**Kick-off: six-axis collaborative robot arm with painting stand**

Our customer supplies automation units to machine builders, who bolt the arm into their own machines to handle parts beside people. Before that, each arm works as a demonstrator: it stands on a low platform and paints on an easel with a marker, while a small camera watches. We deliver arm, platform and pen tool together, 3,000 sets a year.

**The arm**
- Payload 5 kg, reach 850 mm from the base axis, arm upright.
- Every axis turns 360° either way, at up to 180°/s.
- At most 22 kg without its supply cable.
- IP54, indoors. Its own wiring must not hang outside.
- It measures forces at the tool up to 150 N.
- It holds its load when the supply is cut. A technician can free a joint by hand without power.

**What it must fit**
- Below: a round pad 165 mm across, with four M8 threads on a 132 mm circle and two 8 mm pins on a 120 mm circle.
- Tool face: ISO 9409-1-50-4-M6, with an eight-pin M8 socket beside it giving 24 V at 600 mA.
- Supply: the customer's 48 V cabinet, about 200 W in usual running and 12 A for moments. Its stop circuit cuts the supply.

**The painting stand**
- Platform no larger than 900 x 600 mm and 150 mm high, with DIN 650 size 10 slots at 50 mm pitch for the customer's fixtures.
- It stands free on a fair's floor while painting.
- The pen is a 22 mm paint marker. It gives way by at least 7 mm and presses with no more than 8 N.

This is a mid-priced product: cost matters, but not ahead of service life. We are a light-alloy casting and machining shop with hand assembly at benches. Tooling for large shells must stay modest at this volume.

## Design

**What the load asks of each axis**

1. **Shoulder torque sets the scale.** I estimate 8.4 kg for the upper arm with two joints, 2.8 kg for the forearm, 2.44 kg for two wrist links and 0.45 kg for the tool end. Stretched level, the moment is 9.81 x (8.4 x 0.21 + 2.8 x 0.68 + 2.44 x 0.82 + 5.45 x 0.85) = about 101 N m. The elbow sees about 39 N m. At wrist 1 the tool face can stand 141 mm off the axis: 5 x 9.81 x 0.141 = 6.9 N m, or about 9 N m with the wrist's own weight.

2. **Two joint sizes.** Axes 1 to 3 get a large module, axes 4 to 6 a small one. Six large modules would mean fewer kinds of piece, but add about 7.4 kg at the wrist. That is 7.4 x 9.81 x 0.82 = 60 N m more at the shoulder, which no longer holds.

**Reaching 850 mm and folding up again**

3. **Link lengths.** The upper arm is 425 mm and the forearm 392.25 mm between axes. With axis 5 along the arm, the tool centre reaches 425 + 392.25 + 99.7 = 917 mm, so at 850 mm the arm is still bent and can move in every direction.

4. **The forearm steps aside by 131.2 mm.** A forked elbow would keep both links in one plane, but they would collide when folded, and the fork needs a second bearing. With the step, the 86 and 76 mm tubes pass with 131.2 - 43 - 38 = 50 mm between them. The fold still ends at 167°, where wrist 1 meets the shoulder.

5. **Tubes between castings.** Both links are 6061-T6 tube with 2.5 mm wall, bonded to turned ends. One-piece cast links would need long cores and, at a castable wall of 4 mm, weigh about 1.6 times as much. The worst moment is a stop at the shoulder: the brake slips at up to 2.4 N m, and 2.4 x 101 = 242, so I take 250 N m. At the upper tube's thinned end (86 over 81.5 mm) that gives 250,000 / 12,080 = 21 MPa, or about 63 at the edge of the screw hole, against the 95 or so that 6061-T6 bears in fatigue. Stiffness matters more than strength here.

**One joint, built along a hollow axis**

6. **Gear.** Each module has a strain wave gear of ratio 101 with its own crossed roller bearing. A planetary gear with 3 arcminutes of play would let the pen wander 0.7 mm at 850 mm. At 180°/s the motor runs at 30 x 101 = 3,030 rpm.

7. **Motor.** The large frameless motor gives 1.5 N m. Less 0.16 N m for seals and bearings, (1.5 - 0.16) x 101 x 0.8 = 108 N m against the 101 needed; the peak rating is 150 N m. The small motor gives 16.7 N m, but its gear is rated at 14 N m, against about 9. Bearings: 250 N m across the large gear's 85 mm roller ring is a couple of about 2.9 kN, to be confirmed with the gear supplier.

8. **A pin brake, not a disc brake.** Holding 101 N m takes 1.0 N m at the motor. A dry disc brake of this diameter needs at least 1.0 / (0.2 x 2 x 0.0146) = 170 N of clamping, which its coil must pull off at every start. Instead a sprung pin catches a four-armed star on the motor shaft, and the solenoid holds it down with 1.4 N against 0.85 N. The motor must first take the star's 40 N off a loaded pin, which would rub too hard for the solenoid. The star sits between two bronze washers and is to slip before the gear is overloaded: at 2.0 to 2.4 N m under 400 N in the large joints, at 0.35 to 0.45 N m under 100 N in the small. The gear supplier must confirm the 242 and 45 N m that this makes at the output. With the cap off, a finger on the plunger frees the joint.

9. **Wires go down the axis.** A stainless axle turns with the output and shields the wires from the motor shaft; its bore is 14 mm in the large joints and 7 mm in the small. Each harness that crosses a joint is held on both sides of it and twists between. The axle also brings the output's angle back to an encoder on the drive board.

10. **Housings.** Each is an A356 T-piece, gravity die cast on a sand core. Pressure die casting would crush such a core, and its tools cost more. Seal, gear, stator and rear bearing seats are all bored from the output end, so they share one axis. The cap's rim slants by 22°: it clears the port on one side, and on the other, in the large joints, falls 27 mm below the drive board, which opens the board to hands and tools.

**Feeling the tool**

11. **One six-axis sensor at the tool.** Torque sensors in six joints would also feel a touch on the links, but cost six units. A 200 N, 15 N m sensor sits between tool flange and tool plate. The plate hangs on it, with 0.5 mm of air around and only a soft foam ring behind.

**A stand that takes the foot and the fixtures**

12. **Platform.** Ten extruded slats on a welded steel frame leave 10 mm slots between them, and their lips keep the nuts from falling through. The foot's bolts lie 46.7 mm off centre, which misses the slots at 50 mm, so a 16 mm riser joins the two patterns.

13. **Standing free.** The arm stands 105 mm from one end and 255 mm from each long side. At rest with 5 kg at full reach, the tipping moment about that end is 10.3 - 24.1 x 0.105 = 7.8 kg m, against 30 x 0.4 = 12 kg m from the platform. About a long side it is 10.3 - 24.1 x 0.255 = 4.2 against 30 x 0.255 = 7.7 kg m. At the 150 N m peak the two rise to about 12.8 and 9.1 kg m, more than the platform holds, so the end beams have holes for four M8 floor anchors. A brake stop asks more, 242 / 9.81 = 24.7, so 22.1 and 18.5 kg m with the arm level and more with it upright, and at a fair the stand has no anchors. There the controller must hold every part of the arm to 0.5 m/s; the model's show doesn't yet, as it turns the base 80° in 1.5 s. A stop then has 20 x 0.5² / 2 = 2.5 J to spend, which can rock the stand but not throw it over: with the pen, the centre of all 50 kg lies at worst about 0.13 m inside the long side and 0.22 m up, so tipping takes 50 x 9.81 x (√(0.13² + 0.22²) - 0.22) = 17 J.

14. **Pen.** An aluminium sleeve slides 8 mm in an acetal holder. A spring of 0.59 N/mm, pressed by 4 mm at rest, gives 2.4 to 7.1 N.

**Making**
- Foot, housings, elbow bend: A356, gravity die cast on sand cores, then machined.
- Tubes, tube ends, tool flange and plate: 6061-T6, turned. Output flanges: 7075-T6.
- Motor shafts, brake pins and guides: 42CrMo4, turned.
- Caps: moulded PP. Cooling plates: die cast A380, small enough for a modest tool.
- Frame: laser cut, bent and welded steel.
- Bought: gears, motors, bearings, seals, solenoids, encoder discs and magnet rings, force sensor, camera.

**Assembly and service**
1. Build each module on the bench: stator, shaft and bearings, bearing plate, gear, output flange with axle.
2. From the rear add pin, clutch, code disc, cooling plate, board and magnet ring. The axle's bond cures while its tail bearing holds it true.
3. Build the platform and bolt down riser and foot. Join the modules from the foot up with radial screws, feeding the wires ahead. Wrist plugs do not pass the small axles, so one plug's housing is fitted after threading.
4. Fit seam rings, bands, gaskets and caps, then tool and camera.
5. For service, taking off the cap opens the board and the brake's plunger. Clutch and motor encoder lie deeper, under the magnet ring, board and cooling plate.

**Check against the brief**
- 5 kg at 850 mm: not shown, as estimated masses with the load's centre at the tool face leave only 7% of rated shoulder torque to spare. The arm must be weighed and, if heavier, get a stronger shoulder motor; a load that reaches much further out must be lighter. On the free platform it holds only at rest; moving it at speed needs the anchors or a machine bed.
- 360° either way: missed at the elbow (167°), met by the other five joints themselves. For more, the wrist would have to pass beside the shoulder, on a wider and heavier arm: will 167° do for the buyer? On a flat bed the upper arm meets the bed before the shoulder has turned right round. There are no hard stops; the controller must protect the wires, whose life under full twist is to be tested.
- 180°/s: to be tested. Combined moves must be limited to 530 W.
- 22 kg: met by estimate, about 19 kg.
- IP54: to be tested.
- Wiring inside: met for the arm. The camera's lead hangs outside, allows painting moves only and comes off for full ranges.
- Force to 150 N: met at the bare tool face, 200 N, but with 5 kg hanging 150 + 49 = 199 N leaves nothing for moving it, and a side force of 150 N must act within 15 / 150 = 0.1 m of the sensor, which the pen's tip does not. Both need a sensor of wider range. Touches on the links show only in motor current, so safety beside people is missed until the controller caps speed and spare motor torque so that a trapped hand stays within ISO/TS 15066. The caps cost pace, and their values have to be worked out from clamping tests, also with the supply cut, as the arm then sinks onto the hand.
- Holding without power: met, 2.0 against 1.0 N m at the shoulder's motor and 0.35 against 9 / 101 = 0.09 N m at the wrist's. Each joint may first sink by up to 90 / 101 = 0.9°, which at the shoulder alone is 13 mm at full reach.
- Release by hand: met, with the cap off and the arm propped, as a freed joint drops.
- Pad, tool face, socket: met; the foot is 149 mm across, with holes on 132 and 120 mm, the face has four M6 on 50 mm, and the socket eight pins and 0.6 A.
- Supply: missed for moments, as 570 / 48 + 0.9 = 12.8 A with brakes, logic and tool, so the motors' limit must fall to 530 W. Usual running takes up to 48 x (4.2 + 0.9) = 245 W. The buyer must say whether the cabinet bears that, gives two fused 48 V outlets and opens both in its stop circuit. One feeds the motors, the other brakes and logic, so a turning motor cannot keep a brake open.
- Platform: met, 800 x 510 x 130 mm, with the slots asked for. Standing free while painting: met once the controller's limit of 0.5 m/s is set, as a stop then has 2.5 J to spend and tipping takes 17 J. A brake stop from full speed can tip it, and how far it still rocks at 0.5 m/s is to be tested.
- Pen: met, 8 mm and 7.1 N with the pen level.
- Service life: not shown; the hours of gears and bearings have to be worked out with their suppliers.
- Cost: not costed; pieces and the shells' tools have to be priced for 3,000 sets a year.

**Open points, not yet in the model that follows**
- Speed and torque caps: hold up the arm's release for work beside people.
- Force sensor: one of wider range has to be chosen, and holds up the tool flange's release.
- Supply: the motors' limit has to fall from 570 to 530 W, and the buyer's answer on the cabinet holds up running the arm from it.
- Free platform: the limit of 0.5 m/s has to be set, also in the show, and holds up painting at fairs.
- Elbow: waits for the buyer's answer, and holds up the arm's release, as a wider arm changes castings and loads.

design.py (build123d, millimetres) builds the pieces and their assembly, and ends with product, the parts list, where each made piece names the folder of its shop programs. Its other words: bodies: what moves as one, the first standing still; joins: how the copies of a body hold; joints: a tree, each at 0 in the pose drawn; stops: copies that meet at the end of a range; couples: gears, screws, belts and cables; followers: pushed along until they touch; springs: their two ends; cables: drawn only; order: each copy with the way it comes from, and how far; show: about six seconds of the product at work; yearly: how many are made in a year; spec: the ratings, loads, sizes and flows of such a product; drives: what moves each axis; tools: tool points with their payload; unit: two parts of one bought reducer or screw; harnesses: wires and cables with their ends, holds and runs, cut to length. Part 1 of 3:

FILE: design.py
"""Six-axis collaborative arm, 5 kg and 850 mm, on a slotted platform, with a pen holder and a camera."""

import functools
import math
from collections import defaultdict
from types import SimpleNamespace as Sizes

from build123d import *


# ---------------------------------------------------------------- the arm
SHOULDER_HEIGHT = 162.5  # axis 2 above the foot's mounting face
UPPER_ARM, FOREARM = 425, 392.25
ELBOW_OFFSET = 131.2  # from the upper arm's centre line back to the forearm's
TOOL_OFFSET = 99.6  # from axis 5 to the tool face
POSE = (85, -1, 90.5, 0, 0, 180)  # axes 1 to 6; 0 is the upper arm upright and the elbow straight
RATIO, JOINT_RANGE, JOINT_SPEED = 101, 360, 180
ELBOW_FOLD = 167  # its module turns 360 each way like the others, but beyond this wrist 1 meets the shoulder

# ---------------------------------------------------------------- fits and small sizes
EDGE = 0.5  # lead-in chamfers, and cut edges that a hand meets
DEBURR = 0.4  # the frame's rims and the lips of the foot's bolt pockets are broken so much
STOCK, END_STOCK = 1.5, 3  # on the bores and on the end faces of castings
CORE_PRINT = 20
DIE_DRAFT = 2  # degrees, on the rim and the opening of the cooling plates
PLAY, BOND, BEARING_FIT = 0.04, 0.1, 0.01  # on the diameter, taken on the shaft
CENTRING, PRESS = 0.02, 0.04  # play of the pilots that centre gear, motor shaft and encoders; grip of the brake pin's guide
SEAL_GRIP, LIP_GRIP = 0.2, 0.4  # by which bought seals differ from their nominal diameters
GRINDING_STOCK = 0.3
CLEARANCE = {2: 2.4, 3: 3.4, 4: 4.5, 5: 5.5, 6: 6.6, 8: 9}
PITCH = {2: 0.4, 3: 0.5, 4: 0.7, 5: 0.8, 6: 1, 8: 1.25}
SEAM = 0.5  # between two links that turn
NECK_STEP = 1.2  # a neck lies this far under its link's skin
SINK = 0.25  # ring screws lie this far under the neck
RING_T, RING_SLIT, FLAT_RING_W, FLAT_RING_T, BAND_T = 1, 1, 6, 1.2, 1.5
BAND_GRIP, FLAT_RING_GRIP = 1.9, 1.5  # rubber rings are moulded this much under size, and drawn into what they grip
SLANT = 22  # of the caps' rims
LIP = Sizes(proud=1.5, lap=2, above=4.2, rebate=0.5, play=0.3, draft=0.15)
CAP = Sizes(taper=3, pocket_d=7.5, pocket_depth=9, pad_angle=40, pad_height=22)
CAP_WASHER = Sizes(bore=3.2, d=6, t=1, squeezed=0.8)
GASKET_T, GASKET_GAP, GASKET_W = 3, 2, 3  # closed-cell foam, squeezed by a third

# ---------------------------------------------------------------- joint modules
LARGE_NECK = Sizes(name="Large", d=116, length=11, bore=104, play=0.12, screw=4, screw_length=12, count=12, pocket=87)
ELBOW_NECK = Sizes(name="Elbow", d=92, length=11, bore=80, play=0.06, screw=4, screw_length=12, count=8, pocket=65)
SMALL_NECK = Sizes(name="Small", d=75, length=8.5, bore=65, play=0.06, screw=3, screw_length=8, count=8, pocket=52)
LARGE = Sizes(
    name="Large", neck=LARGE_NECK, d=118, wall=4, port_z=60.4, port_x=76.9, blend=2,
    rim=39, top=73, crown=18, cap_wall=2.5, post_r=48, posts=(45, 135, 225, 315),
    seal_d=100, seal_od=112, seal_w=4,
    gear_size=25, gear_d=110, spline_d=85, pitch_d=64, gear_pcd=102, output_pcd=77, roller=4,
    spline_z=5, race_z=15, outer_race_z=17, brim_z=33, plate_z=36, shoulder_z=40, ring_z=52,
    gear_screw_length=30, output_screw_length=25, cam_screw=3, cam_screw_length=10, cam_screw_z=13.5, cam_pcd=27.5,
    shaft_z=19, axle_seal_od=35, axle_seal_w=4, axle_bearing=("6703", 17, 23, 4),
    front_bearing=("6807", 35, 47, 7), front_z=36, shaft_seal_od=42, hub_d=51, nose_d=54,
    rear_bearing=("6805", 25, 37, 7), rear_z=74, rear_hub_d=46, lip_d=30, preload=Sizes(strip=0.5, free=2, force=175),
    stator_d=85, stator_bore=50, stator_z=48, stack=20, winding=5, slots=18, rotor_bore=30, collar_d=38.5,
    sleeve_d=93, bulkhead_z=78, deck_z=84, lead_r=37, lead_angle=270, lead_d=7,
    shaft_bore=19, tail_d=23, axle_d=18, axle_bore=14, clutch_force=400,
    pin_r=30, pin_angle=90, pin_guide=9, star_d=35, star_arm=6, disc_d=38, magnet_d=34, key_angle=180,
    board_d=104, board_flat=40, heat_pad=(-38, 0, 17, 40), cap_pillar=16, guide_angle=135, bundle=4.2,
    axle_plug=(19, -19, 0), port_plug=(27, 0, 0), motor_plug=(-15, -35, 270), brake_plug=(14, 40, 0), wrist_plug=(19, 19, 0),
    wire_loop=43, rated=108, peak=150)
SMALL = Sizes(
    name="Small", neck=SMALL_NECK, d=77, wall=3.5, port_z=44, port_x=55.2, blend=4,
    rim=25.5, top=59.5, crown=13, cap_wall=2, post_r=28, posts=(60, 180, 300),
    seal_d=62, seal_od=72, seal_w=3,
    gear_size=14, gear_d=70, spline_d=50, pitch_d=36, gear_pcd=64, output_pcd=44, roller=2.5,
    spline_z=3, race_z=9, outer_race_z=11, brim_z=21.5, plate_z=24, shoulder_z=26.5, ring_z=38,
    gear_screw_length=22, output_screw_length=16, cam_screw=2, cam_screw_length=6, cam_screw_z=9.2, cam_pcd=16,
    shaft_z=12, axle_seal_od=22, axle_seal_w=3, axle_bearing=("6700", 10, 15, 4),
    front_bearing=("6804", 20, 32, 7), front_z=24.5, shaft_seal_od=28, hub_d=37, nose_d=33,
    rear_bearing=("6803", 17, 26, 5), rear_z=50.5, rear_hub_d=30, lip_d=21, preload=Sizes(strip=0.3, free=1.8, force=60),
    stator_d=50, stator_bore=30, stator_z=35.5, stack=12, winding=3, slots=12, rotor_bore=19, collar_d=23.5,
    sleeve_d=57, bulkhead_z=53, deck_z=58, lead_r=21, lead_angle=240, lead_d=4.5,
    shaft_bore=12, tail_d=15, axle_d=11, axle_bore=7, clutch_force=100,
    pin_r=20.5, pin_angle=120, pin_guide=5.5, star_d=24, star_arm=4, disc_d=26, magnet_d=24, key_angle=165,
    board_d=65, board_flat=24, heat_pad=(1.5, -23.5, 17, 10), cap_pillar=13, guide_angle=180, bundle=3,
    axle_plug=(17, 12, 0), port_plug=(17, -11, 0), motor_plug=(-21.5, -11, 0), brake_plug=(4, 26, 0),
    wire_loop=40, rated=14, peak=28)
WRIST_EXTRA = 27  # wrist 1 has the small drive in a longer housing
LONG = Sizes(**{**vars(SMALL), "port_z": SMALL.port_z + WRIST_EXTRA, "cap_pillar": SMALL.cap_pillar + WRIST_EXTRA})
WEB_Z = -2  # floor of the output flange's pocket
PILOT = 1.5  # depth of the pilots on circular spline and motor shaft
SHAFT_SEAL_W, WAVE_WASHER_T, AIR_GAP, STATOR_STOP = 4, 0.8, 0.5, 1
POST_D, POST_THREAD = 8, 7  # cast bosses under the pillars
EARTH_X, EARTH_SEAT_D = 43.4, 6  # screw on the small ports, which takes an accessory's earthing tag
# Heights above the bulkhead's rear face, the same in both sizes
REAR = Sizes(collar=3, star=5.5, shaft_end=14, bearing=14.5, disc=14.5, plate=12, board=19, magnet=22.7, axle_end=29.5, guide=30.2)
MAGNET = Sizes(t=2, hub_wall=3.5, screw=3, screw_z=4.3, flat=0.25, flat_length=5)
PIN = Sizes(d=6, collar_d=11, collar_t=2, stroke=2.5, spring_hole=3.2)
PIN_GUIDE = Sizes(d=9, head=2.5, floor=1, vent=1.5, boss=17)
SPRING = Sizes(d=3, wire=0.25, coils=16, free=15.5, fitted=9)  # 0.5 N with the brake set and 0.8 N released, on 6 g
SOLENOID = Sizes(d=12, length=14, nose=8, pitch=0.75, rod=2.5, tip_d=4, tip=1)
STAR_T, STAR_ARMS, DISC_T, PLATE_T, BOARD_T = 2, 4, 1, 3, 1.6
GAP_PAD = Sizes(t=1.25, squeezed=1)
CLUTCH = Sizes(washer=1, spring=1.5, free=3, flat=0.6, play=0.1)  # the star's friction washers, their spring and flats
CLUTCH_Z = REAR.star - CLUTCH.washer
CLUTCH_SPRING_Z = REAR.star + STAR_T + CLUTCH.washer
HUB = Sizes(pitch=0.5, skirt=9, thread=2.9, engaged=2.2, pilot=12.7, top=18.2, key=2)  # the encoder hub is the clutch's nut
WIRE_GUIDE = Sizes(sleeve=9.6, bore=6.25, arm=5, t=2, post=3.2, leg=3, leg_at=8.5, draft=1)
TIE = Sizes(hole=2.8, pitch=5, inset=3.2)  # holes for cable ties in the boards
TIE_MOUNT = Sizes(side=12.5, height=4, saddle=5, slot=(1.3, 3))
PILLAR_AF, PILLAR_STUD, BOARD_STUD = 5.5, 6, 20

# ---------------------------------------------------------------- links
FOOT = Sizes(d=149, skirt=8, cone_top=80, wall=4.5, flange=12, opening=104, pcd=132, hole=8.5, pocket=18,
             dowel_pcd=120, dowel=8, dowel_depth=7, gland=16, gland_z=22, gland_x=68.5, gland_boss=24, screw_z=50, screw_r=63.5)
FOOT_HEIGHT = SHOULDER_HEIGHT - LARGE.port_z - SEAM
UPPER_TUBE = Sizes(d=86, wall=2.5, seat=81.5, lap=25)  # wall, seat and bonded lap
FORE_TUBE = Sizes(d=76, wall=2.5, seat=71.5, lap=20)  # wall, seat and bonded lap
UPPER_END = Sizes(neck=LARGE_NECK, tube=UPPER_TUBE, collar=116, flare=24, bore=74)
ELBOW_END = Sizes(neck=ELBOW_NECK, tube=FORE_TUBE, collar=90, flare=4, bore=65)
WRIST_END = Sizes(neck=SMALL_NECK, tube=FORE_TUBE, collar=76, flare=2, bore=63)
COLLAR_T = 2
TUBE_SCREW_Z = 10
ELBOW_X = 85  # from axis 3 to the bend's small end
ELBOW_Z = ELBOW_OFFSET - LARGE.port_z - SEAM
ELBOW_WALL = 4
ELBOW_SCREW = Sizes(x=67, r=45.7)  # earthing screw beside the bend's small end
UPPER_LENGTH = UPPER_ARM - 2 * (LARGE.port_x + UPPER_END.flare)
FORE_LENGTH = FOREARM - ELBOW_X - ELBOW_END.flare - SMALL.port_x - WRIST_END.flare
# The tool face is ISO 9409-1-50-4-M6.
FLANGE = Sizes(spigot=63, spigot_h=6.5, recess=31.5, recess_depth=6, pcd=50, thread=8, pin=6, pin_depth=6,
               plate=12, gap=0.5, floor=26.5, room=62, flat_x=35.5, flat_z=33, flat_h=14, earth_z=43.3, post_r=22, pillar=5, stud=4)
TOOL_BOARD = Sizes(board_d=56, board_flat=20, lead_angle=240, lead_d=5, link_plug=(0, 21.5, 0), tool_plug=(13, 0, 90),
                   sensor_plug=(-1, -20, 0), tie_y=9.5)
SENSOR = Sizes(d=54, t=10, pilot=20, hub_pcd=24, rim_r=20, rim_screws=(22.5, 112.5, 202.5, 292.5), head_z=5, thread=8,
               lead_r=22, lead_hole=8)  # six-axis force sensor between flange and tool plate
FLANGE_HEIGHT = TOOL_OFFSET - SMALL.port_z - SEAM
FLANGE_POSTS = (60, 180, 300)
LINK_NETS = {"Large": ["+48V", "+48V", "RUN", "BUS_A", "GND", "GND", "PE", "BUS_B"], "Small": ["+48V", "RUN", "BUS_A", "GND", "PE", "BUS_B"],
             "Tool": ["RUN", "GND", "BUS_A", "BUS_B", "PE"]}  # from pin 1 on
SENSOR_NETS = ["+3V3", "GND", "FORCE_TX", "FORCE_RX"]
TOOL_NETS = ["AI2", "AI3", "DI1", "DI0", "+24V", "DO1", "DO0", "GND"]  # pins 1 to 8 of the tool connector

# ---------------------------------------------------------------- pen holder, camera and straps
ADAPTER = Sizes(d=72, length=20, spigot=4, head_z=9.5, flat_x=35, pcd=50, thread=8, bracket_z=(6, 14))
HOLDER = Sizes(flange_d=62, flange_t=6, d=38, length=64, bore_depth=45, screw_z=52)
SLEEVE = Sizes(d=30, floor=3, vent=6, travel=8, slot=5, slot_length=12)  # the pen gives way against the canvas
SLEEVE_Z = HOLDER.length - HOLDER.bore_depth - SLEEVE.floor
PEN_SPRING = Sizes(d=12, wire=0.8, coils=5, free=20, fitted=SLEEVE_Z)  # 2.4 to 7.1 N on the nib
HOLDER_FLOOR, SPRING_POCKET = SLEEVE_Z - SLEEVE.travel - 1, PEN_SPRING.d + 0.5
HOLDER_SCREWS = (90, 180, 270)
PEN = Sizes(d=22, length=138)
BRACKET = Sizes(t=3, w=24, radius=6, start=1, reach=56, drop=18.5, hole_x=24, hole_pitch=12)
CAMERA = Sizes(side=28, length=26, lens_d=18, lens=9, x=33.5)
STRAP_T, STRAP_W = 1.5, 12
FOOT_STRAP_Z, UPPER_STRAP_Z, FORE_STRAP_Z = 84, 34, 62  # along the piece that each is wound round
LEAD_D, ARM_CABLE_D = 3, 8.5
# Where the camera's lead hangs between the straps: place and direction
WRIST_LOOP = [([-525, 215, 800], [0.2, -0.6, -1]), ([-465, 125, 765], [1, -0.9, 0]),
              ([-380, 82, 779], [1, -0.1, 0]), ([-260, 68, 705], [1, -0.25, -0.25])]
ELBOW_LOOP = [([-114, 60, 630], [0, 0.2, -1]), ([-112, 100, 485], [1, 0.5, -0.7])]
SHOULDER_LOOP = [([-50, 145, 390], [-0.3, 0, -1]), ([-66, 70, 280], [0, -1, -0.4])]
CABLE_SAG, CABLE_END = [-290, 190, 55], [-500, 540, ARM_CABLE_D]  # the arm cable on its way to the floor
FLOOR_RUN = [([-95, 25, 180], [-0.7, 0.5, -1]), ([-230, 90, LEAD_D / 2], [-1, 0.3, 0])]
# Free lengths of the wires inside, each up to the next hold
WIRE_LENGTHS = {"tail": 760, "jacket": 31, "earth": 85, "base": 250, "shoulder link": 205, "upper arm link": 160, "shoulder tape": 200,
                "elbow tape": 160, "forearm link": 230, "bend tie": 265, "wrist tape": 80, "wrist 1 link": 155, "wrist 2 link": 155,
                "wrist 3 link": 135, "Large J1": 39, "Large J2": 42, "Large J5": 38, "Small J1": 29, "Small J2": 33, "Tool J1": 6.5,
                "tool": 23, "sensor": 29, "Large motor": 75, "Small motor": 65, "Large brake": 18, "Small brake": 17}

# ---------------------------------------------------------------- platform
DECK = Sizes(length=800, width=510, height=130, t=6, corner=8, robot=105, hole=(115, 48), hole_from_end=81, hole_z=66)  # wall
# The slots are T-slots DIN 650 size 10, for DIN 508 M8 nuts. All under the top, and the nuts' entries over the end beams
SLAT = Sizes(pitch=50, count=10, top=40, web=32, foot=42, height=20, head=9.5, lip=2.5, hollow=(8.5, 15), wall=2.5, thread=10,
             entry=(22, 17, 4))
SLOT_NUT = Sizes(side=15, t=6, tongue=9.7, height=12)
# Standing free, the platform bears light tools at painting speed. For the rated load and speed, four M8 floor anchors
# go down through the outer slots' entries and these holes in the end beams
BEAM = Sizes(leg=40, t=4, places=(-365, 0, 365), anchor_y=200)
RISER = Sizes(t=16, bolts=(50, 100), head_z=5, dowel_depth=10, dowel_length=16)
SLAT_LENGTH = DECK.length - 2 * DECK.t - 4


# ================================================================ sketches and patterns
def section(*corners, plane=Plane.XZ):
    """Half section through (diameter, height) corners; a third number chamfers that corner, or rounds it if negative."""
    with BuildSketch(plane) as sketch:
        with BuildLine():
            Polyline(*[(c[0] / 2, c[1]) for c in corners], close=True)
        make_face()
        for d, z, size in (c for c in corners if len(c) == 3):
            corner = sketch.vertices().sort_by_distance((d / 2, z))[0]
            chamfer(corner, size) if size > 0 else fillet(corner, -size)
    return sketch.sketch


def ring(bore, d, z0, z1, edge=0, plane=Plane.XZ):
    """Half section of a plain ring, with its outer edges broken."""
    broken = (edge,) if edge else ()
    return section((bore, z0), (d, z0, *broken), (d, z1, *broken), (bore, z1), plane=plane)


def polar(r, angle, z=0):
    return (r * math.cos(math.radians(angle)), r * math.sin(math.radians(angle)), z)


def bolt_circle(pcd, count, z=0):
    """Even places on a circle, half a step off the x axis."""
    return [polar(pcd / 2, (k + 0.5) * 360 / count, z) for k in range(count)]


def ring_screws(neck, mouth):
    """The radial screws round a neck: planes on its skin that look outward. mouth lies on the neck's end face."""
    places = bolt_circle(neck.d - 2 * NECK_STEP, neck.count, -neck.length / 2)
    return [Plane(mouth.location * Plane(p, x_dir=(0, 0, 1), z_dir=(p[0], p[1], 0)).location) for p in places]


def axial(mouth):
    """The plane in which half sections about a mouth's axis are drawn."""
    return Plane(mouth.origin, x_dir=mouth.x_dir, z_dir=-mouth.y_dir)


def axis_of(plane):
    return Axis(plane.origin, plane.z_dir)


def neck_cuts(neck, mouth):
    """What is cut from a link's open end: end face, neck, bore for the spigot and countersunk holes."""
    d, far = neck.d - 2 * NECK_STEP, neck.d + 10
    with BuildPart() as cuts:
        revolve(section((0, -neck.length), (neck.bore, -neck.length), (neck.bore, 0, EDGE), (d, 0), (d, -neck.length),
                        (far, -neck.length), (far, END_STOCK + 1), (0, END_STOCK + 1), plane=axial(mouth)), axis_of(mouth))
        hole, head = CLEARANCE[neck.screw], countersink(neck.screw)
        for seat in ring_screws(neck, mouth):
            revolve(section((0, 1.5), (head + 2, 1.5), (head + 2, 1), (hole, (hole - head) / 2), (hole, -neck.length),
                            (0, -neck.length), plane=axial(seat)), axis_of(seat))
    return cuts.part


def countersink(screw):
    return 2.24 * screw + 2 * SINK


def port_mouth(s):
    return Plane((s.port_x, 0, s.port_z), x_dir=(0, 0, 1), z_dir=(1, 0, 0))


def rim_plane(s, up=0):
    return Plane((0, 0, s.port_z + s.rim)).rotated((0, -SLANT, 0)).offset(up)


def post_places(s, z=0):
    return [polar(s.post_r, a, z) for a in s.posts]


def earth_seat(s):
    return (EARTH_X, 0, s.port_z + s.neck.d / 2 - 0.3)


def earth_screw_cuts(seat):
    """Spot face and M3 thread for an earthing screw on a casting's skin."""
    with BuildPart() as cuts:
        with Locations(seat):
            Cylinder(EARTH_SEAT_D / 2, 5, align=UP)
            Cylinder(1.5, 8, align=DOWN)
    return cuts.part


# ================================================================ housings
@functools.cache
def housing_skin(size):
    """The T of barrel and port as cast, with the slanted rim and its rebate for the cap."""
    s = HOUSINGS[size]
    mouth, high = port_mouth(s), s.port_z + s.top
    with BuildPart() as skin:
        revolve(ring(0, s.d, -s.d / 4, high, plane=Plane.XZ.rotated((0, 0, 180))), Axis.Z)
        revolve(ring(0, s.neck.d, -s.port_x, END_STOCK, plane=axial(mouth)), axis_of(mouth))
        fillet(skin.edges().filter_by(GeomType.BSPLINE), s.blend)
        split(bisect_by=Plane.XY.offset(-END_STOCK))
        split(bisect_by=rim_plane(s, -LIP.lap - 0.4), keep=Keep.BOTTOM)
        revolve(ring(0, s.d - 2 * LIP.rebate, s.ring_z, high), Axis.Z)
        split(bisect_by=rim_plane(s), keep=Keep.BOTTOM)
        revolve(ring(0, 2 * s.post_r + POST_D + 2, s.ring_z, s.deck_z + STOCK + 0.5), Axis.Z)
    return skin.part


@functools.cache
def housing_core(size):
    """The room in the casting: gear and motor before the bulkhead, boards behind it, and the port."""
    s = HOUSINGS[size]
    mouth, rough = port_mouth(s), 2 * STOCK
    with BuildPart() as metal:
        revolve(section((0, -CORE_PRINT), (s.d, -CORE_PRINT), (s.d, s.ring_z), (s.sleeve_d, s.ring_z, -2),
                        (s.sleeve_d, s.deck_z + STOCK), (0, s.deck_z + STOCK)), Axis.Z)
        with BuildSketch(Plane.XY.offset(s.ring_z)):
            with Locations(*post_places(s)):
                Circle(POST_D / 2)
        extrude(amount=s.deck_z + STOCK - s.ring_z)
    with BuildPart() as core:
        revolve(section((0, s.ring_z), (s.d - 2 * s.wall, s.ring_z, -2), (s.d - 2 * s.wall, s.port_z + s.top + CORE_PRINT),
                        (0, s.port_z + s.top + CORE_PRINT), plane=Plane.XZ.rotated((0, 0, 180))), Axis.Z)
        revolve(ring(0, s.neck.bore - rough, -s.port_x, CORE_PRINT, plane=axial(mouth)), axis_of(mouth))
        add(metal.part, mode=Mode.SUBTRACT)
        revolve(section((0, -CORE_PRINT), (s.gear_d - rough, -CORE_PRINT), (s.gear_d - rough, s.shoulder_z - STOCK, -2),
                        (s.stator_d - rough, s.shoulder_z - STOCK), (s.stator_d - rough, s.bulkhead_z, -1.5),
                        (s.rear_hub_d, s.bulkhead_z, -1.5), (s.rear_hub_d, s.rear_z), (s.lip_d - rough, s.rear_z),
                        (s.lip_d - rough, s.deck_z + 2 * STOCK), (0, s.deck_z + 2 * STOCK)), Axis.Z)
        if s is LARGE:
            with Locations(polar(s.pin_r, s.pin_angle, s.deck_z)):
                Cylinder(PIN_GUIDE.boss / 2, s.pin_guide, align=DOWN, mode=Mode.SUBTRACT)
    return core.part


def rear_seat_end(s):
    return s.rear_z + s.rear_bearing[3] + WAVE_WASHER_T


def housing(size):
    """Seal, gear, stator and rear bearing seats and the windings' room are all bored from the output end."""
    s = HOUSINGS[size]
    seat, room = s.rear_bearing[2], s.stator_d - 2 * STATOR_STOP
    with BuildPart() as part:
        add(housing_skin(size))
        add(housing_core(size), mode=Mode.SUBTRACT)
        revolve(section((0, -END_STOCK - 1), (s.d + 10, -END_STOCK - 1), (s.d + 10, 0), (s.seal_od, 0, EDGE), (s.seal_od, s.seal_w),
                        (s.gear_d, s.seal_w, EDGE), (s.gear_d, s.shoulder_z), (s.stator_d, s.shoulder_z, EDGE),
                        (s.stator_d, s.stator_z + s.stack), (room, s.stator_z + s.stack), (room, s.rear_z),
                        (seat, s.rear_z, 2 * EDGE), (seat, rear_seat_end(s)),
                        (s.lip_d, rear_seat_end(s)), (s.lip_d, s.deck_z), (2 * s.post_r + POST_D + 1, s.deck_z),
                        (2 * s.post_r + POST_D + 1, s.deck_z + 2 * STOCK), (0, s.deck_z + 2 * STOCK)), Axis.Z, mode=Mode.SUBTRACT)
        add(neck_cuts(s.neck, port_mouth(s)), mode=Mode.SUBTRACT)
        with Locations(*bolt_circle(s.gear_pcd, s.neck.count, s.shoulder_z)):
            Cylinder(s.neck.screw / 2, gear_thread(s), align=UP, mode=Mode.SUBTRACT)
        with Locations(*post_places(s, s.deck_z)):
            Cylinder(1.5, POST_THREAD, align=DOWN, mode=Mode.SUBTRACT)
        for d, r, angle in ((PIN_GUIDE.d, s.pin_r, s.pin_angle), (s.lead_d, s.lead_r, s.lead_angle)):
            with Locations(polar(r, angle, s.deck_z)):
                Cylinder(d / 2, s.pin_guide + 1, align=DOWN, mode=Mode.SUBTRACT)
        with Locations(polar(s.pin_r, s.pin_angle, s.deck_z - s.pin_guide - 1)):
            Cone(0, PIN_GUIDE.d / 2, 0.3 * PIN_GUIDE.d, align=DOWN, mode=Mode.SUBTRACT)  # the drill's point
        if s is not LARGE:
            add(earth_screw_cuts(earth_seat(s)), mode=Mode.SUBTRACT)
    return part.part


def gear_thread(s):
    """Depth of the gear screws' threads in the housing's shoulder."""
    return s.outer_race_z + s.gear_screw_length - s.shoulder_z + 2 * PITCH[s.neck.screw]


HOUSINGS = {"large": LARGE, "small": SMALL, "long": LONG}
UP, DOWN = (Align.CENTER, Align.CENTER, Align.MIN), (Align.CENTER, Align.CENTER, Align.MAX)


def make_large_housing():
    return housing("large")


def make_small_housing():
    return housing("small")


def make_long_housing():
    return housing("long")


# ================================================================ caps
def cap_cone(s, inset):
    """Half section of the cap's crown, inset from its skin."""
    low, top = s.port_z + s.rim - s.d / 2 * math.tan(math.radians(SLANT)) - 5, s.port_z + s.top - inset
    d = s.d + 1 - 2 * inset
    return section((0, low), (d, low), (d - 2 * (top - low) * math.tan(math.radians(CAP.taper)), top, inset - s.crown), (0, top))


def cap_pockets(s, grow):
    """The screw pockets, which open toward the cap's side."""
    with BuildPart() as pockets:
        with BuildSketch(Plane.XY.offset(cap_screw_z(s) - grow)):
            for angle in s.posts:
                with Locations(Rot(0, 0, angle)):
                    SlotCenterPoint((s.post_r + 10, 0), (s.post_r, 0), CAP.pocket_d + 2 * grow)
        extrude(amount=2 * CAP.pocket_depth, taper=-CAP.taper)
    return pockets.part


def cap_screw_z(s):
    return s.deck_z + REAR.board + BOARD_T + s.cap_pillar + s.cap_wall


def cap_skin(s):
    """Crown, lip, the raised pad on the deep side and the screw pockets."""
    low = s.port_z + s.rim - s.d / 2 * math.tan(math.radians(SLANT))
    lip_d = s.d + 2 * LIP.proud
    with BuildPart() as skin:
        revolve(section((0, low - 5), (lip_d + 0.6, low - 5), (lip_d - 0.6, s.port_z + s.top), (0, s.port_z + s.top)), Axis.Z)
        split(bisect_by=rim_plane(s, LIP.above), keep=Keep.BOTTOM)
        revolve(cap_cone(s, 0), Axis.Z)
        revolve(section((s.d - 6, low), (s.d + 1.6, low), (s.d + 0.6, low + CAP.pad_height), (s.d - 6, low + CAP.pad_height + 5),
                        plane=Plane.XZ.rotated((0, 0, 180 - CAP.pad_angle / 2))), Axis.Z, CAP.pad_angle)
        split(bisect_by=rim_plane(s, -LIP.lap))
        add(cap_pockets(s, 0), mode=Mode.SUBTRACT)
    return skin.part


def cap_room(s):
    """The inside of the cap, with the lip's seat and the screw holes."""
    seat, cos = s.d / 2 - LIP.rebate + LIP.play, math.cos(math.radians(SLANT))
    with BuildPart() as room:
        for up, r in ((-LIP.lap - 1, seat + LIP.draft), (GASKET_GAP, seat)):
            with BuildSketch(Plane(Pos(0, 0, up / cos) * rim_plane(s).location)):
                Ellipse(r / cos, r)
        loft()
        revolve(cap_cone(s, s.cap_wall), Axis.Z)
        add(cap_pockets(s, s.cap_wall), mode=Mode.SUBTRACT)
        with Locations(*post_places(s, cap_screw_z(s))):
            Cylinder(CLEARANCE[3] / 2, 2 * s.cap_wall, align=DOWN)
    return room.part


def cap(s):
    with BuildPart() as part:
        add(cap_skin(s))
        add(cap_room(s), mode=Mode.SUBTRACT)
    return part.part


def gasket_axes(s):
    """Half axes of the gasket's outer edge."""
    r = s.d / 2 - LIP.rebate
    return r / math.cos(math.radians(SLANT)) - 0.2, r


def cap_gasket(s):
    long, short = gasket_axes(s)
    with BuildPart() as part:
        with BuildSketch():
            Ellipse(long, short)
            Ellipse(long - GASKET_W - 0.2, short - GASKET_W - 0.2, mode=Mode.SUBTRACT)
        extrude(amount=GASKET_T)
    return part.part


def make_large_cap():
    return cap(LARGE)


def make_small_cap():
    return cap(SMALL)


def make_large_gasket():
    return cap_gasket(LARGE)


def make_small_gasket():
    return cap_gasket(SMALL)


# ================================================================ seam rings
def slide_ring(neck):
    """Slit, so that it springs over the neck and hides the screws."""
    bore = neck.d - 2 * NECK_STEP
    with BuildPart() as part:
        revolve(section((bore, 0, 0.4), (bore + 2 * RING_T, 0), (bore + 2 * RING_T, neck.length), (bore, neck.length)), Axis.Z)
        with Locations((bore / 2, 0, 0)):
            Box(6 * RING_T, RING_SLIT, neck.length, align=UP, mode=Mode.SUBTRACT)
    return part.part


def flat_ring(neck):
    """Lies on the slide ring, and wipes the next housing's end face."""
    bore = neck.d - 2 * NECK_STEP + 2 * RING_T
    return plain_ring(bore - FLAT_RING_GRIP, bore + 2 * FLAT_RING_T, FLAT_RING_W)


def tube_band(neck):
    bore = neck.d - 2 * NECK_STEP
    return plain_ring(bore - BAND_GRIP, bore + 2 * BAND_T, neck.length)


def plain_ring(bore, d, length, edge=0):
    with BuildPart() as part:
        revolve(ring(bore, d, 0, length, edge), Axis.Z)
    return part.part


def make_large_slide_ring():
    return slide_ring(LARGE_NECK)


def make_small_slide_ring():
    return slide_ring(SMALL_NECK)


def make_large_flat_ring():
    return flat_ring(LARGE_NECK)


def make_small_flat_ring():
    return flat_ring(SMALL_NECK)


def make_large_band():
    return tube_band(LARGE_NECK)


def make_elbow_band():
    return tube_band(ELBOW_NECK)


def make_small_band():
    return tube_band(SMALL_NECK)


# ================================================================ the drive's made pieces
def spigot_threads(neck, mouth):
    """The radial threads in a spigot that stands in a neck."""
    with BuildPart() as holes:
        with Locations(*ring_screws(neck, mouth)):
            Cylinder(neck.screw / 2, (neck.d - neck.pocket) / 2, align=DOWN)
    return holes.part


def output_flange(s):
    """Its spigot goes into the next link; the lip seal runs on its waist, and the circular spline sits in its pilot."""
    neck, face, spigot = s.neck, -SEAM - s.neck.length, s.neck.bore - s.neck.play
    with BuildPart() as part:
        revolve(section((neck.pocket, face, EDGE), (spigot, face, EDGE), (spigot, -SEAM), (s.seal_d, -SEAM),
                        (s.seal_d, s.spline_z + PILOT, 1), (s.spline_d, s.spline_z + PILOT, 0.3), (s.spline_d, s.spline_z),
                        (s.axle_d - 1, s.spline_z), (s.axle_d - 1, WEB_Z), (neck.pocket, WEB_Z)), Axis.Z)
        with Locations(*bolt_circle(s.output_pcd, neck.count, WEB_Z)):
            Cylinder(CLEARANCE[neck.screw] / 2, s.spline_z - WEB_Z, align=UP, mode=Mode.SUBTRACT)
        add(spigot_threads(neck, Plane.XY.offset(-SEAM)), mode=Mode.SUBTRACT)
    return part.part


def axle_tail(s):
    return s.axle_bearing[1] - CENTRING


def axle_flat(s):
    """From the axis to the flat that the magnet ring's screw bears on."""
    return s.axle_bearing[1] / 2 - MAGNET.flat


def axle(s, ground=True):
    """Brings the output's turn back to the board, and shields the wires from the motor shaft. The inner seal runs on its body."""
    nose, end, step = s.axle_d - 1 - PLAY, s.deck_z + REAR.axle_end, s.deck_z + REAR.bearing
    body, tail = (s.axle_d - BOND, axle_tail(s)) if ground else (s.axle_d, axle_tail(s) + BOND)
    with BuildPart() as part:
        revolve(section((s.axle_bore, WEB_Z, -0.7), (nose, WEB_Z, 0.3), (nose, s.spline_z), (body, s.spline_z),
                        (body, step, 0.15), (tail, step), (tail, end, 0.3), (s.axle_bore, end, -0.7)), Axis.Z)
        with Locations((axle_flat(s) + 1, 0, end)):
            Box(2, s.axle_d, MAGNET.flat_length, align=DOWN, mode=Mode.SUBTRACT)
    return part.part


def shaft_flats(s):
    return s.tail_d - 2 * CLUTCH.flat


def motor_shaft(s, stock=0):
    """The tail has two flats for the friction washers, then the hub's thread and pilot. stock: what the ground faces have more before."""
    front, rear = s.front_bearing[1] + BEARING_FIT + stock, s.rear_bearing[1] + BEARING_FIT + stock
    collar, rotor, pilot = s.front_z + s.front_bearing[3], s.rotor_bore - BOND, s.tail_d - 1 - CENTRING + stock
    shoulder, thread_end, end = s.deck_z + CLUTCH_Z, s.deck_z + HUB.skirt + HUB.engaged, s.deck_z + REAR.shaft_end
    with BuildPart() as part:
        revolve(section((s.shaft_bore, s.shaft_z, 0.3), (front, s.shaft_z, EDGE + stock / 2), (front, collar), (s.collar_d, collar),
                        (s.collar_d, s.stator_z - 1), (rotor, s.stator_z - 1), (rotor, s.rear_z - 1.5),
                        (s.rear_bearing[1] + 1.4, s.rear_z), (rear, s.rear_z), (rear, shoulder, 0.3 + stock / 2),
                        (s.tail_d, shoulder), (s.tail_d, thread_end - 0.3), (pilot, thread_end), (pilot, end, 0.3 + stock / 2),
                        (s.shaft_bore, end, 0.3)), Axis.Z)
        with Locations((0, 0, shoulder)), GridLocations(0, shaft_flats(s) + 4, 1, 2):
            Box(s.tail_d, 4, end - shoulder, align=UP, mode=Mode.SUBTRACT)
        with Locations(*bolt_circle(s.cam_pcd, 4, s.shaft_z)):
            Cylinder(s.cam_screw / 2, 2 * s.cam_screw, align=UP, mode=Mode.SUBTRACT)
    return part.part


def bearing_plate(s):
    """Clamped between the flexspline's brim and the housing; it holds the shaft seal and the front bearing."""
    _, shaft, seat, width = s.front_bearing
    seal_z, d = shaft_seal_z(s), s.gear_d - CENTRING
    with BuildPart() as part:
        revolve(section((shaft + 2, seal_z - 1.5), (s.nose_d, seal_z - 1.5, EDGE), (s.nose_d, s.plate_z), (d, s.plate_z),
                        (d, s.shoulder_z, 0.3), (s.hub_d, s.shoulder_z), (s.hub_d, s.front_z + width, EDGE),
                        (seat, s.front_z + width, EDGE), (seat, s.front_z), (s.shaft_seal_od, s.front_z, 0.3),
                        (s.shaft_seal_od, seal_z), (shaft + 2, seal_z)), Axis.Z)
        with Locations(*bolt_circle(s.gear_pcd, s.neck.count, s.shoulder_z)):
            Hole(CLEARANCE[s.neck.screw] / 2)
    return part.part


def shaft_seal_z(s):
    return s.front_z - SHAFT_SEAL_W - 0.5


def brake_star(s):
    """Its arms clear the brake pin's stem and meet its collar."""
    tip = s.pin_r - PIN.d / 2 - 0.6
    with BuildPart() as part:
        with BuildSketch() as outline:
            Circle(s.star_d / 2)
            with PolarLocations(tip / 2, STAR_ARMS):
                Rectangle(tip, s.star_arm)
            fillet(outline.vertices(), 1)
            Circle(s.tail_d / 2 + 0.15, mode=Mode.SUBTRACT)
        extrude(amount=STAR_T)
    return part.part


def friction_washer(s):
    """One on each face of the star; the motor shaft's flats drive them."""
    with BuildSketch() as hole:
        Circle((s.tail_d + CLUTCH.play) / 2)
        Rectangle(s.star_d, shaft_flats(s) + CLUTCH.play, mode=Mode.INTERSECT)
    with BuildPart() as part:
        Cylinder(s.star_d / 2, CLUTCH.washer, align=UP)
        extrude(hole.sketch, amount=CLUTCH.washer, mode=Mode.SUBTRACT)
    return part.part


def disc_bore(s):
    return s.axle_bearing[2] + 2.5


def hub_key_seats(s):
    """Where a pin spanner takes the encoder hub."""
    z = (CLUTCH_SPRING_Z + CLUTCH.spring + REAR.disc) / 2
    return [Plane(p, x_dir=(0, 0, 1), z_dir=(p[0], p[1], 0)) for p in bolt_circle(s.disc_d, 2, z)]


def encoder_hub(s, tapped=True):
    """Screwed onto the motor shaft, it loads the clutch's spring. A pilot centres it; it carries the code disc and the axle's bearing."""
    core, face, skirt, boss = s.tail_d - HUB.pitch, CLUTCH_SPRING_Z + CLUTCH.spring, s.tail_d + 2.6, disc_bore(s) - PLAY
    with BuildPart() as part:
        revolve(section((core, HUB.skirt, 0.4), (skirt, HUB.skirt, 0.3), (skirt, face), (s.disc_d, face), (s.disc_d, REAR.disc),
                        (boss, REAR.disc), (boss, HUB.top, 0.3), (s.axle_bearing[2], HUB.top, 0.3), (s.axle_bearing[2], REAR.shaft_end),
                        (s.tail_d - 1, REAR.shaft_end), (s.tail_d - 1, HUB.pilot), (core, HUB.pilot)), Axis.Z)
        if tapped:
            revolve(ring(0, s.tail_d, HUB.skirt, HUB.skirt + HUB.thread), Axis.Z, mode=Mode.SUBTRACT)
        with Locations(*hub_key_seats(s)):
            Cylinder(HUB.key / 2, HUB.key, align=DOWN, mode=Mode.SUBTRACT)
    return part.part


def board_outline(s, bore):
    """Shared by boards and cooling plate: a flat for the port's wires and a notch for the motor's or the sensor's."""
    with BuildSketch() as outline:
        Circle(s.board_d / 2)
        with Locations((s.board_flat, 0)):
            Rectangle(s.board_d, s.board_d, align=(Align.MIN, Align.CENTER), mode=Mode.SUBTRACT)
        with Locations(Rot(0, 0, s.lead_angle)):
            SlotCenterPoint((s.board_d / 2, 0), (s.board_d / 2 - 3, 0), s.lead_d + 3, mode=Mode.SUBTRACT)
        if bore:
            Circle(bore / 2, mode=Mode.SUBTRACT)
    return outline.sketch


def cooling_plate(s):
    """Carries the solenoid, and the board on bosses; the raised pad lies under the power stage."""
    boss = REAR.board - REAR.plate
    x, y, length, width = s.heat_pad
    with BuildPart() as part:
        extrude(board_outline(s, s.disc_d + 3), amount=PLATE_T)
        draft(part.faces().filter_by(Axis.Z, reverse=True), Plane.XY, DIE_DRAFT)
        with Locations(*post_places(s, PLATE_T)):
            Cone(3.6, 3.3, boss - PLATE_T, align=UP)
        with BuildSketch(Plane.XY.offset(PLATE_T)):
            with Locations((x, y)):
                RectangleRounded(length + 1, width + 1, 2)
        extrude(amount=boss - PLATE_T - GAP_PAD.squeezed, taper=5)
        with Locations(*post_places(s)):
            Hole(CLEARANCE[3] / 2)
        with Locations(polar(s.pin_r, s.pin_angle)):
            Hole(SOLENOID.nose / 2)
    return part.part


def drive_board(s):
    with BuildPart() as part:
        extrude(board_outline(s, s.axle_d + 2), amount=BOARD_T)
        with Locations(*post_places(s)):
            Hole(1.6)
        with Locations(polar(s.pin_r, s.pin_angle)):
            Hole(SOLENOID.d / 2 + 0.5)
        with Locations((s.board_flat - TIE.inset, 0)), GridLocations(0, TIE.pitch, 1, 2):
            Hole(TIE.hole / 2)
        with Locations(polar(s.post_r - WIRE_GUIDE.leg_at, s.guide_angle)):
            Hole(TIE.hole / 2)
    return part.part


def wire_guide(s, bored=True):
    """Pushed onto a cap pillar, with its leg in the board, it reaches over the axle's mouth; wires tied to its post clear the turning rim."""
    g, reach, leg = WIRE_GUIDE, s.post_r - s.bundle / 2, REAR.guide - REAR.board
    with BuildPart() as part:
        for x, d, length in ((0, g.sleeve, leg - BOARD_T), (-g.leg_at, g.leg, leg)):
            with BuildSketch():
                with Locations((x, 0)):
                    Circle(d / 2)
            extrude(amount=-length, taper=g.draft)
        with BuildSketch():
            Circle(g.sleeve / 2)
            Rectangle(reach, g.arm, align=(Align.MAX, Align.CENTER))
        extrude(amount=g.t)
        with BuildSketch(Plane.XY.offset(g.t)):
            with Locations((g.t / 2 - reach, 0)):
                RectangleRounded(g.t, g.arm - 1, 0.8)
        extrude(amount=g.post, taper=g.draft)
        if bored:
            add(wire_guide_bore(), mode=Mode.SUBTRACT)
    return part.part


def wire_guide_bore():
    """Grips the pillar's corners at the top, and widens downward."""
    g, low = WIRE_GUIDE, REAR.board + BOARD_T - REAR.guide
    with BuildPart() as bore:
        revolve(section((0, low), (g.bore + 0.25, low), (g.bore, g.t), (0, g.t)), Axis.Z)
    return bore.part


def spring_seat(s):
    return PIN_GUIDE.floor - s.pin_guide


def pin_guide(s):
    """A steel cup pressed into the bulkhead, whose face is z = 0. It takes the star's blow close under the pin's collar."""
    g, d = PIN_GUIDE, PIN_GUIDE.d + PRESS
    with BuildPart() as part:
        revolve(section((g.vent, -s.pin_guide), (d, -s.pin_guide, EDGE), (d, 0), (PIN.collar_d, 0), (PIN.collar_d, g.head, 0.3),
                        (PIN.d, g.head, 0.3), (PIN.d, spring_seat(s)), (g.vent, spring_seat(s))), Axis.Z)
    return part.part


def brake_pin(s, stock=0):
    """z = 0 is the bulkhead's face, with the brake released; the spring stands inside. stock: what the stem has more before it is ground."""
    stem, low, collar = PIN.d - PLAY + stock, spring_seat(s) + 0.3, REAR.collar + PIN.collar_t
    top, hole = REAR.plate - PIN.stroke - SOLENOID.tip, spring_seat(s) + SPRING.fitted
    with BuildPart() as part:
        revolve(section((0, hole), (PIN.spring_hole, hole), (PIN.spring_hole, low), (stem, low, 0.3 + stock / 2), (stem, REAR.collar, -0.5),
                        (PIN.collar_d, REAR.collar), (PIN.collar_d, collar, 0.3), (PIN.d, collar, -0.6), (PIN.d, top, 0.3), (0, top)), Axis.Z)
    return part.part


def make_large_pin_guide():
    return pin_guide(LARGE)


def make_small_pin_guide():
    return pin_guide(SMALL)


def make_large_friction_washer():
    return friction_washer(LARGE)


def make_small_friction_washer():
    return friction_washer(SMALL)


def make_large_wire_guide():
    return wire_guide(LARGE)


def make_small_wire_guide():
    return wire_guide(SMALL)


def make_large_brake_pin():
    return brake_pin(LARGE)


def make_small_brake_pin():
    return brake_pin(SMALL)


def coil_spring(spring):
    return plain_ring(spring.d - 2 * spring.wire, spring.d, spring.fitted)


def make_brake_spring():
    return coil_spring(SPRING)


def make_large_output_flange():
    return output_flange(LARGE)


def make_small_output_flange():
    return output_flange(SMALL)


def make_large_axle():
    return axle(LARGE)


def make_small_axle():
    return axle(SMALL)


def make_large_motor_shaft():
    return motor_shaft(LARGE)


def make_small_motor_shaft():
    return motor_shaft(SMALL)


def make_large_bearing_plate():
    return bearing_plate(LARGE)


def make_small_bearing_plate():
    return bearing_plate(SMALL)


def make_large_brake_star():
    return brake_star(LARGE)


def make_small_brake_star():
    return brake_star(SMALL)


def make_large_encoder_hub():
    return encoder_hub(LARGE)


def make_small_encoder_hub():
    return encoder_hub(SMALL)


def make_large_cooling_plate():
    return cooling_plate(LARGE)


def make_small_cooling_plate():
    return cooling_plate(SMALL)


def make_large_drive_board():
    return drive_board(LARGE)


def make_small_drive_board():
    return drive_board(SMALL)


# ================================================================ foot
FOOT_MOUTH = Plane.XY.offset(FOOT_HEIGHT)
GLAND_SEAT = Plane((-FOOT.gland_x, 0, FOOT.gland_z), x_dir=(0, 0, 1), z_dir=(-1, 0, 0))
FOOT_EARTH = (FOOT.opening / 2 - 8, 0, FOOT.flange)  # earthing screw on a lug inside
FOOT_SCREW_SEAT = Plane((0, -FOOT.screw_r, FOOT.screw_z), x_dir=(0, 0, 1), z_dir=(0, -1, 0))


def foot_skin():
    with BuildPart() as skin:
        revolve(section((0, -END_STOCK), (FOOT.d, -END_STOCK), (FOOT.d, FOOT.skirt, -20), (LARGE_NECK.d, FOOT.cone_top, -40),
                        (LARGE_NECK.d, FOOT_HEIGHT + END_STOCK), (0, FOOT_HEIGHT + END_STOCK)), Axis.Z)
    return skin.part


def foot_core():
    """The foot's room, less the walls behind the bolt pockets and the gland."""
    top, rough = FOOT_HEIGHT - LARGE_NECK.length - 4, LARGE_NECK.bore - 2 * STOCK
    with BuildPart() as core:
        revolve(section((0, -CORE_PRINT), (FOOT.opening, -CORE_PRINT), (FOOT.opening, FOOT.flange),
                        (FOOT.d - 2 * FOOT.wall - 2, FOOT.flange, -3), (LARGE_NECK.d - 2 * FOOT.wall, FOOT.cone_top), (rough, top),
                        (rough, FOOT_HEIGHT + CORE_PRINT), (0, FOOT_HEIGHT + CORE_PRINT)), Axis.Z)
        with Locations(*bolt_circle(FOOT.pcd, 4)):
            Cylinder(FOOT.pocket / 2 + 4, FOOT_HEIGHT, align=UP, mode=Mode.SUBTRACT)
        with Locations(GLAND_SEAT):
            Cylinder(FOOT.gland_boss / 2 + 3, 18, mode=Mode.SUBTRACT)
        with BuildSketch(Plane.XY.offset(-STOCK)):
            SlotCenterPoint((FOOT.opening / 2, 0), FOOT_EARTH[:2], 12)
        extrude(amount=FOOT.flange + STOCK, mode=Mode.SUBTRACT)
    return core.part


def make_foot():
    with BuildPart() as part:
        add(foot_skin())
        add(foot_core(), mode=Mode.SUBTRACT)
        split(bisect_by=Plane.XY)
        chamfer(part.faces().sort_by(Axis.Z)[0].outer_wire().edges(), EDGE)
        add(neck_cuts(LARGE_NECK, FOOT_MOUTH), mode=Mode.SUBTRACT)
        with Locations(*bolt_circle(FOOT.pcd, 4, FOOT.flange)):
            Cylinder(FOOT.pocket / 2, FOOT_HEIGHT, align=UP, mode=Mode.SUBTRACT)
            Cylinder(FOOT.hole / 2, FOOT.flange, align=DOWN, mode=Mode.SUBTRACT)
        with Locations(*bolt_circle(FOOT.dowel_pcd, 2)):
            Cylinder(FOOT.dowel / 2, FOOT.dowel_depth, align=UP, mode=Mode.SUBTRACT)
        with Locations(GLAND_SEAT):
            Cylinder(FOOT.gland_boss / 2, 6, align=UP, mode=Mode.SUBTRACT)
            Cylinder(FOOT.gland / 2, 10, align=DOWN, mode=Mode.SUBTRACT)
        with Locations(FOOT_EARTH):
            Cylinder(2, FOOT.flange, align=DOWN, mode=Mode.SUBTRACT)
        add(earth_screw_cuts(FOOT_SCREW_SEAT), mode=Mode.SUBTRACT)
    return part.part


# ================================================================ elbow bend and tubes
ELBOW_MOUTHS = ((LARGE_NECK, Plane.XY.offset(ELBOW_Z)), (ELBOW_NECK, Plane((ELBOW_X, 0, 0), x_dir=(0, 0, 1), z_dir=(1, 0, 0))))
ELBOW_SCREW_SEAT = Plane((ELBOW_SCREW.x, -ELBOW_SCREW.r, 0), x_dir=(1, 0, 0), z_dir=(0, -1, 0))


def elbow_sections(walls):
    """Circles that fan from the large mouth round to the small one, each inset by its wall."""
    x, z = ELBOW_X - ELBOW_NECK.length - 1, ELBOW_Z - LARGE_NECK.length - 1
    large, small, circles = LARGE_NECK.d / 2, ELBOW_NECK.d / 2, []
    for k, wall in enumerate(walls):
        cos, sin, _ = polar(1, 90 * k / (len(walls) - 1))
        throat = Vector(x - (x - large) * cos, 0, z - (z - small) * sin)
        back = Vector(x - (x + large) * cos, 0, z - (z + small) * sin)
        across = throat - back
        with BuildSketch(Plane((throat + back) / 2, x_dir=across, z_dir=Vector(0, 1, 0).cross(across))) as circle:
            Circle(across.length / 2 - wall)
        circles.append(circle.sketch)
    return circles


def elbow_body(walls, beyond):
    circles = elbow_sections(walls)
    with BuildPart() as body:
        loft(circles)
        for circle, (neck, mouth) in zip((circles[0], circles[-1]), ELBOW_MOUTHS):
            extrude(circle, amount=neck.length + 1 + beyond, dir=mouth.z_dir)
    return body.part


def elbow_skin():
    return elbow_body([0] * 7, END_STOCK)


def elbow_core():
    ends = [(neck.d - neck.bore) / 2 + STOCK for neck, _ in ELBOW_MOUTHS]
    return elbow_body([ends[0], ELBOW_WALL + 0.5, *[ELBOW_WALL] * 3, ELBOW_WALL + 0.5, ends[1]], CORE_PRINT)


def make_elbow_bend():
    """The origin is where axis 3 meets the forearm's centre line."""
    with BuildPart() as part:
        add(elbow_skin())
        add(elbow_core(), mode=Mode.SUBTRACT)
        for neck, mouth in ELBOW_MOUTHS:
            add(neck_cuts(neck, mouth), mode=Mode.SUBTRACT)
        add(earth_screw_cuts(ELBOW_SCREW_SEAT), mode=Mode.SUBTRACT)
    return part.part


def tube_screw_seat(tube, z):
    return Plane((tube.d / 2, 0, z), x_dir=(0, 0, 1), z_dir=(1, 0, 0))


def tube_screw_seats(tube, length):
    return [tube_screw_seat(tube, z) for z in (TUBE_SCREW_Z, length - TUBE_SCREW_Z)]

def tube_end(e):
    """z = 0 bears on the port's end face. The spigot below it takes the ring screws; the plug above is bonded into the tube."""
    neck, tube = e.neck, e.tube
    low, top, spigot, plug = 0.5 - neck.length, e.flare + tube.lap, neck.bore - neck.play, tube.seat - BOND
    if e is UPPER_END:
        flare = [(e.collar, COLLAR_T), (tube.d, e.flare - 7, -16), (tube.d, e.flare)]
        inside = [(e.bore, e.flare / 2), (neck.pocket, 2)]
    elif e is ELBOW_END:
        flare, inside = [(e.collar, 1), (tube.d, e.flare)], []
    else:
        flare, inside = [(tube.d, e.flare)], [(e.bore, e.flare + 4), (neck.pocket, 0)]
    with BuildPart() as part:
        revolve(section((neck.pocket, low, EDGE), (spigot, low, EDGE), (spigot, 0), (e.collar, 0), *flare, (plug, e.flare),
                        (plug, top, 1), (e.bore, top, EDGE), *inside), Axis.Z)
        add(spigot_threads(neck, Plane.XY), mode=Mode.SUBTRACT)
        with Locations(tube_screw_seat(tube, e.flare + TUBE_SCREW_Z)):
            Cylinder(1.5, 8, align=DOWN, mode=Mode.SUBTRACT)
    return part.part


def arm_tube(t, length):
    """Both screw holes are drilled in one jig, so that the axes at the tube's ends come out parallel."""
    bore, lap, hole = t.d - 2 * t.wall, t.lap + 1, CLEARANCE[3]
    with BuildPart() as part:
        revolve(section((t.seat, 0, 0.3), (t.d, 0), (t.d, length), (t.seat, length, 0.3), (t.seat, length - lap),
                        (bore, length - lap - 1), (bore, lap + 1), (t.seat, lap)), Axis.Z)
        for seat in tube_screw_seats(t, length):
            revolve(section((0, 0.3), (countersink(3) + 0.6, 0.3), (hole, (hole - countersink(3)) / 2), (hole, -5), (0, -5), plane=axial(seat)),
                    axis_of(seat), mode=Mode.SUBTRACT)
    return part.part


def make_upper_tube():
    return arm_tube(UPPER_TUBE, UPPER_LENGTH)


def make_forearm_tube():
    return arm_tube(FORE_TUBE, FORE_LENGTH)


def make_upper_tube_end():
    return tube_end(UPPER_END)


def make_elbow_tube_end():
    return tube_end(ELBOW_END)


def make_wrist_tube_end():
    return tube_end(WRIST_END)


# ================================================================ tool flange
FLANGE_MOUTH = Plane.XY.offset(FLANGE_HEIGHT)
SOCKET_SEAT = Plane((FLANGE.flat_x, 0, FLANGE.flat_z), x_dir=(0, 0, 1), z_dir=(1, 0, 0))
FLANGE_EARTH = Plane((SMALL_NECK.d / 2, 0, FLANGE.earth_z), x_dir=(0, 0, 1), z_dir=(1, 0, 0))


def sensor_lead(z):
    return polar(SENSOR.lead_r, TOOL_BOARD.lead_angle, z)


def sensor_rim_screws(z):
    return [polar(SENSOR.rim_r, angle, z) for angle in SENSOR.rim_screws]


def make_tool_plate():
    """z = 0 is the tool face; the pin hole lies toward +x. It hangs on the force sensor alone."""
    f, pilot = FLANGE, SENSOR.pilot - PLAY
    with BuildPart() as part:
        revolve(section((0, f.recess_depth), (f.recess, f.recess_depth), (f.recess, 0, EDGE), (f.spigot, 0, EDGE),
                        (f.spigot, f.plate, 0.3), (pilot, f.plate), (pilot, f.plate + PILOT, EDGE), (0, f.plate + PILOT)), Axis.Z)
        with Locations(*bolt_circle(f.pcd, 4)):
            Cylinder(3, f.thread, align=UP, mode=Mode.SUBTRACT)
        with Locations((f.pcd / 2, 0)):
            Cylinder(f.pin / 2, f.pin_depth, align=UP, mode=Mode.SUBTRACT)
        with Locations(*sensor_rim_screws(f.plate)):
            Cylinder(2, SENSOR.thread, align=DOWN, mode=Mode.SUBTRACT)
    return part.part


def make_tool_gasket():
    return plain_ring(FLANGE.spigot - 2 * GASKET_W, FLANGE.spigot, GASKET_T)


def make_tool_flange():
    """z = 0 is the tool face; the connector's flat lies toward +x. The force sensor sits under its floor, the tool board over it."""
    f, d, seat = FLANGE, SMALL_NECK.d, FLANGE.plate + SENSOR.t
    skirt, step, room = f.spigot + 2 * f.gap, f.plate + GASKET_GAP, SENSOR.d + 2
    with BuildPart() as part:
        revolve(section((0, seat), (SENSOR.d, seat), (SENSOR.d, seat - PILOT, EDGE), (room, seat - PILOT), (room, step), (skirt, step),
                        (skirt, f.spigot_h, 0.3), (d, f.spigot_h, 2), (d, FLANGE_HEIGHT), (f.room, FLANGE_HEIGHT),
                        (f.room, f.floor), (0, f.floor)), Axis.Z)
        add(neck_cuts(SMALL_NECK, FLANGE_MOUTH), mode=Mode.SUBTRACT)
        with Locations(*bolt_circle(SENSOR.hub_pcd, 4, f.floor)):
            CounterSinkHole(CLEARANCE[4] / 2, countersink(4) / 2, counter_sink_angle=90)
        with Locations(sensor_lead(f.floor)):
            Cylinder(SENSOR.lead_hole / 2, f.floor - seat, align=DOWN, mode=Mode.SUBTRACT)
        with Locations(*[polar(f.post_r, a, f.floor) for a in FLANGE_POSTS]):
            Cylinder(1.5, f.floor - seat, align=DOWN, mode=Mode.SUBTRACT)
        with Locations(SOCKET_SEAT):
            Box(f.flat_h, d, 5, align=UP, mode=Mode.SUBTRACT)
            Cylinder(4, 7, align=DOWN, mode=Mode.SUBTRACT)
        with Locations(FLANGE_EARTH):
            Cylinder(1.5, 8, align=DOWN, mode=Mode.SUBTRACT)
    return part.part


def make_tool_board():
    with BuildPart() as part:
        extrude(board_outline(TOOL_BOARD, 0), amount=BOARD_T)
        with Locations(*[polar(FLANGE.post_r, a) for a in FLANGE_POSTS]):
            Hole(1.6)
        with Locations((0, TOOL_BOARD.tie_y)), GridLocations(TIE.pitch, 0, 2, 1):
            Hole(TIE.hole / 2)
    return part.part


# ================================================================ pen holder; its z runs from the tool face toward the easel
def make_tool_adapter():
    a, spigot = ADAPTER, FLANGE.recess - PLAY
    with BuildPart() as part:
        revolve(section((PEN.d, -a.spigot), (spigot, -a.spigot, EDGE), (spigot, 0), (a.d, 0, 1), (a.d, a.length, 1),
                        (PEN.d, a.length, EDGE)), Axis.Z)
        with Locations(*bolt_circle(FLANGE.pcd, 4, a.length)):
            CounterBoreHole(CLEARANCE[6] / 2, 5.5, a.length - a.head_z)
        with Locations((FLANGE.pcd / 2, 0)):
            Cylinder(FLANGE.pin / 2 + 0.05, FLANGE.pin_depth + 1, align=UP, mode=Mode.SUBTRACT)
        with Locations(*[polar(a.pcd / 2, angle, a.length) for angle in HOLDER_SCREWS]):
            Cylinder(2, a.thread, align=DOWN, mode=Mode.SUBTRACT)
        split(bisect_by=Plane.YZ.offset(a.flat_x), keep=Keep.BOTTOM)
        with Locations(*bracket_seats(0)):
            Cylinder(1.5, POST_THREAD - 1, align=DOWN, mode=Mode.SUBTRACT)
    return part.part


def bracket_seats(above):
    return [Plane((ADAPTER.flat_x + above, 0, z), x_dir=(0, 0, 1), z_dir=(1, 0, 0)) for z in ADAPTER.bracket_z]


PEN_SCREW_SEAT = Plane((-HOLDER.d / 2, 0, HOLDER.screw_z), x_dir=(0, 0, 1), z_dir=(-1, 0, 0))


def make_pen_holder():
    """The sleeve slides in it; the pen's screw runs in the slot, whose ends stop it."""
    h, pilot, floor, pocket = HOLDER, PEN.d - 0.2, HOLDER_FLOOR, SPRING_POCKET
    with BuildPart() as part:
        revolve(section((0, -3), (pilot, -3, EDGE), (pilot, 0), (h.flange_d, 0), (h.flange_d, h.flange_t, 1), (h.d, h.flange_t, -2),
                        (h.d, h.length, 2), (SLEEVE.d, h.length, EDGE), (SLEEVE.d, floor), (pocket, floor), (pocket, 0), (0, 0)), Axis.Z)
        with Locations(*[polar(ADAPTER.pcd / 2, angle) for angle in HOLDER_SCREWS]):
            Hole(CLEARANCE[4] / 2)
        with BuildSketch(PEN_SCREW_SEAT):
            with Locations((-SLEEVE.travel / 2, 0)):
                SlotOverall(SLEEVE.slot_length, SLEEVE.slot)
        extrude(amount=-6, mode=Mode.SUBTRACT)
    return part.part


def make_pen_sleeve():
    """The hole in its floor vents the spring's room."""
    d, bore, seat = SLEEVE.d - 0.2, PEN.d + 0.2, SLEEVE_Z + SLEEVE.floor
    with BuildPart() as part:
        revolve(section((SLEEVE.vent, SLEEVE_Z), (d, SLEEVE_Z, 1), (d, HOLDER.length, EDGE), (bore, HOLDER.length, EDGE), (bore, seat),
                        (SLEEVE.vent, seat)), Axis.Z)
        with Locations(PEN_SCREW_SEAT):
            Cylinder(2, 10, align=DOWN, mode=Mode.SUBTRACT)
    return part.part


def make_pen_spring():
    return coil_spring(PEN_SPRING)
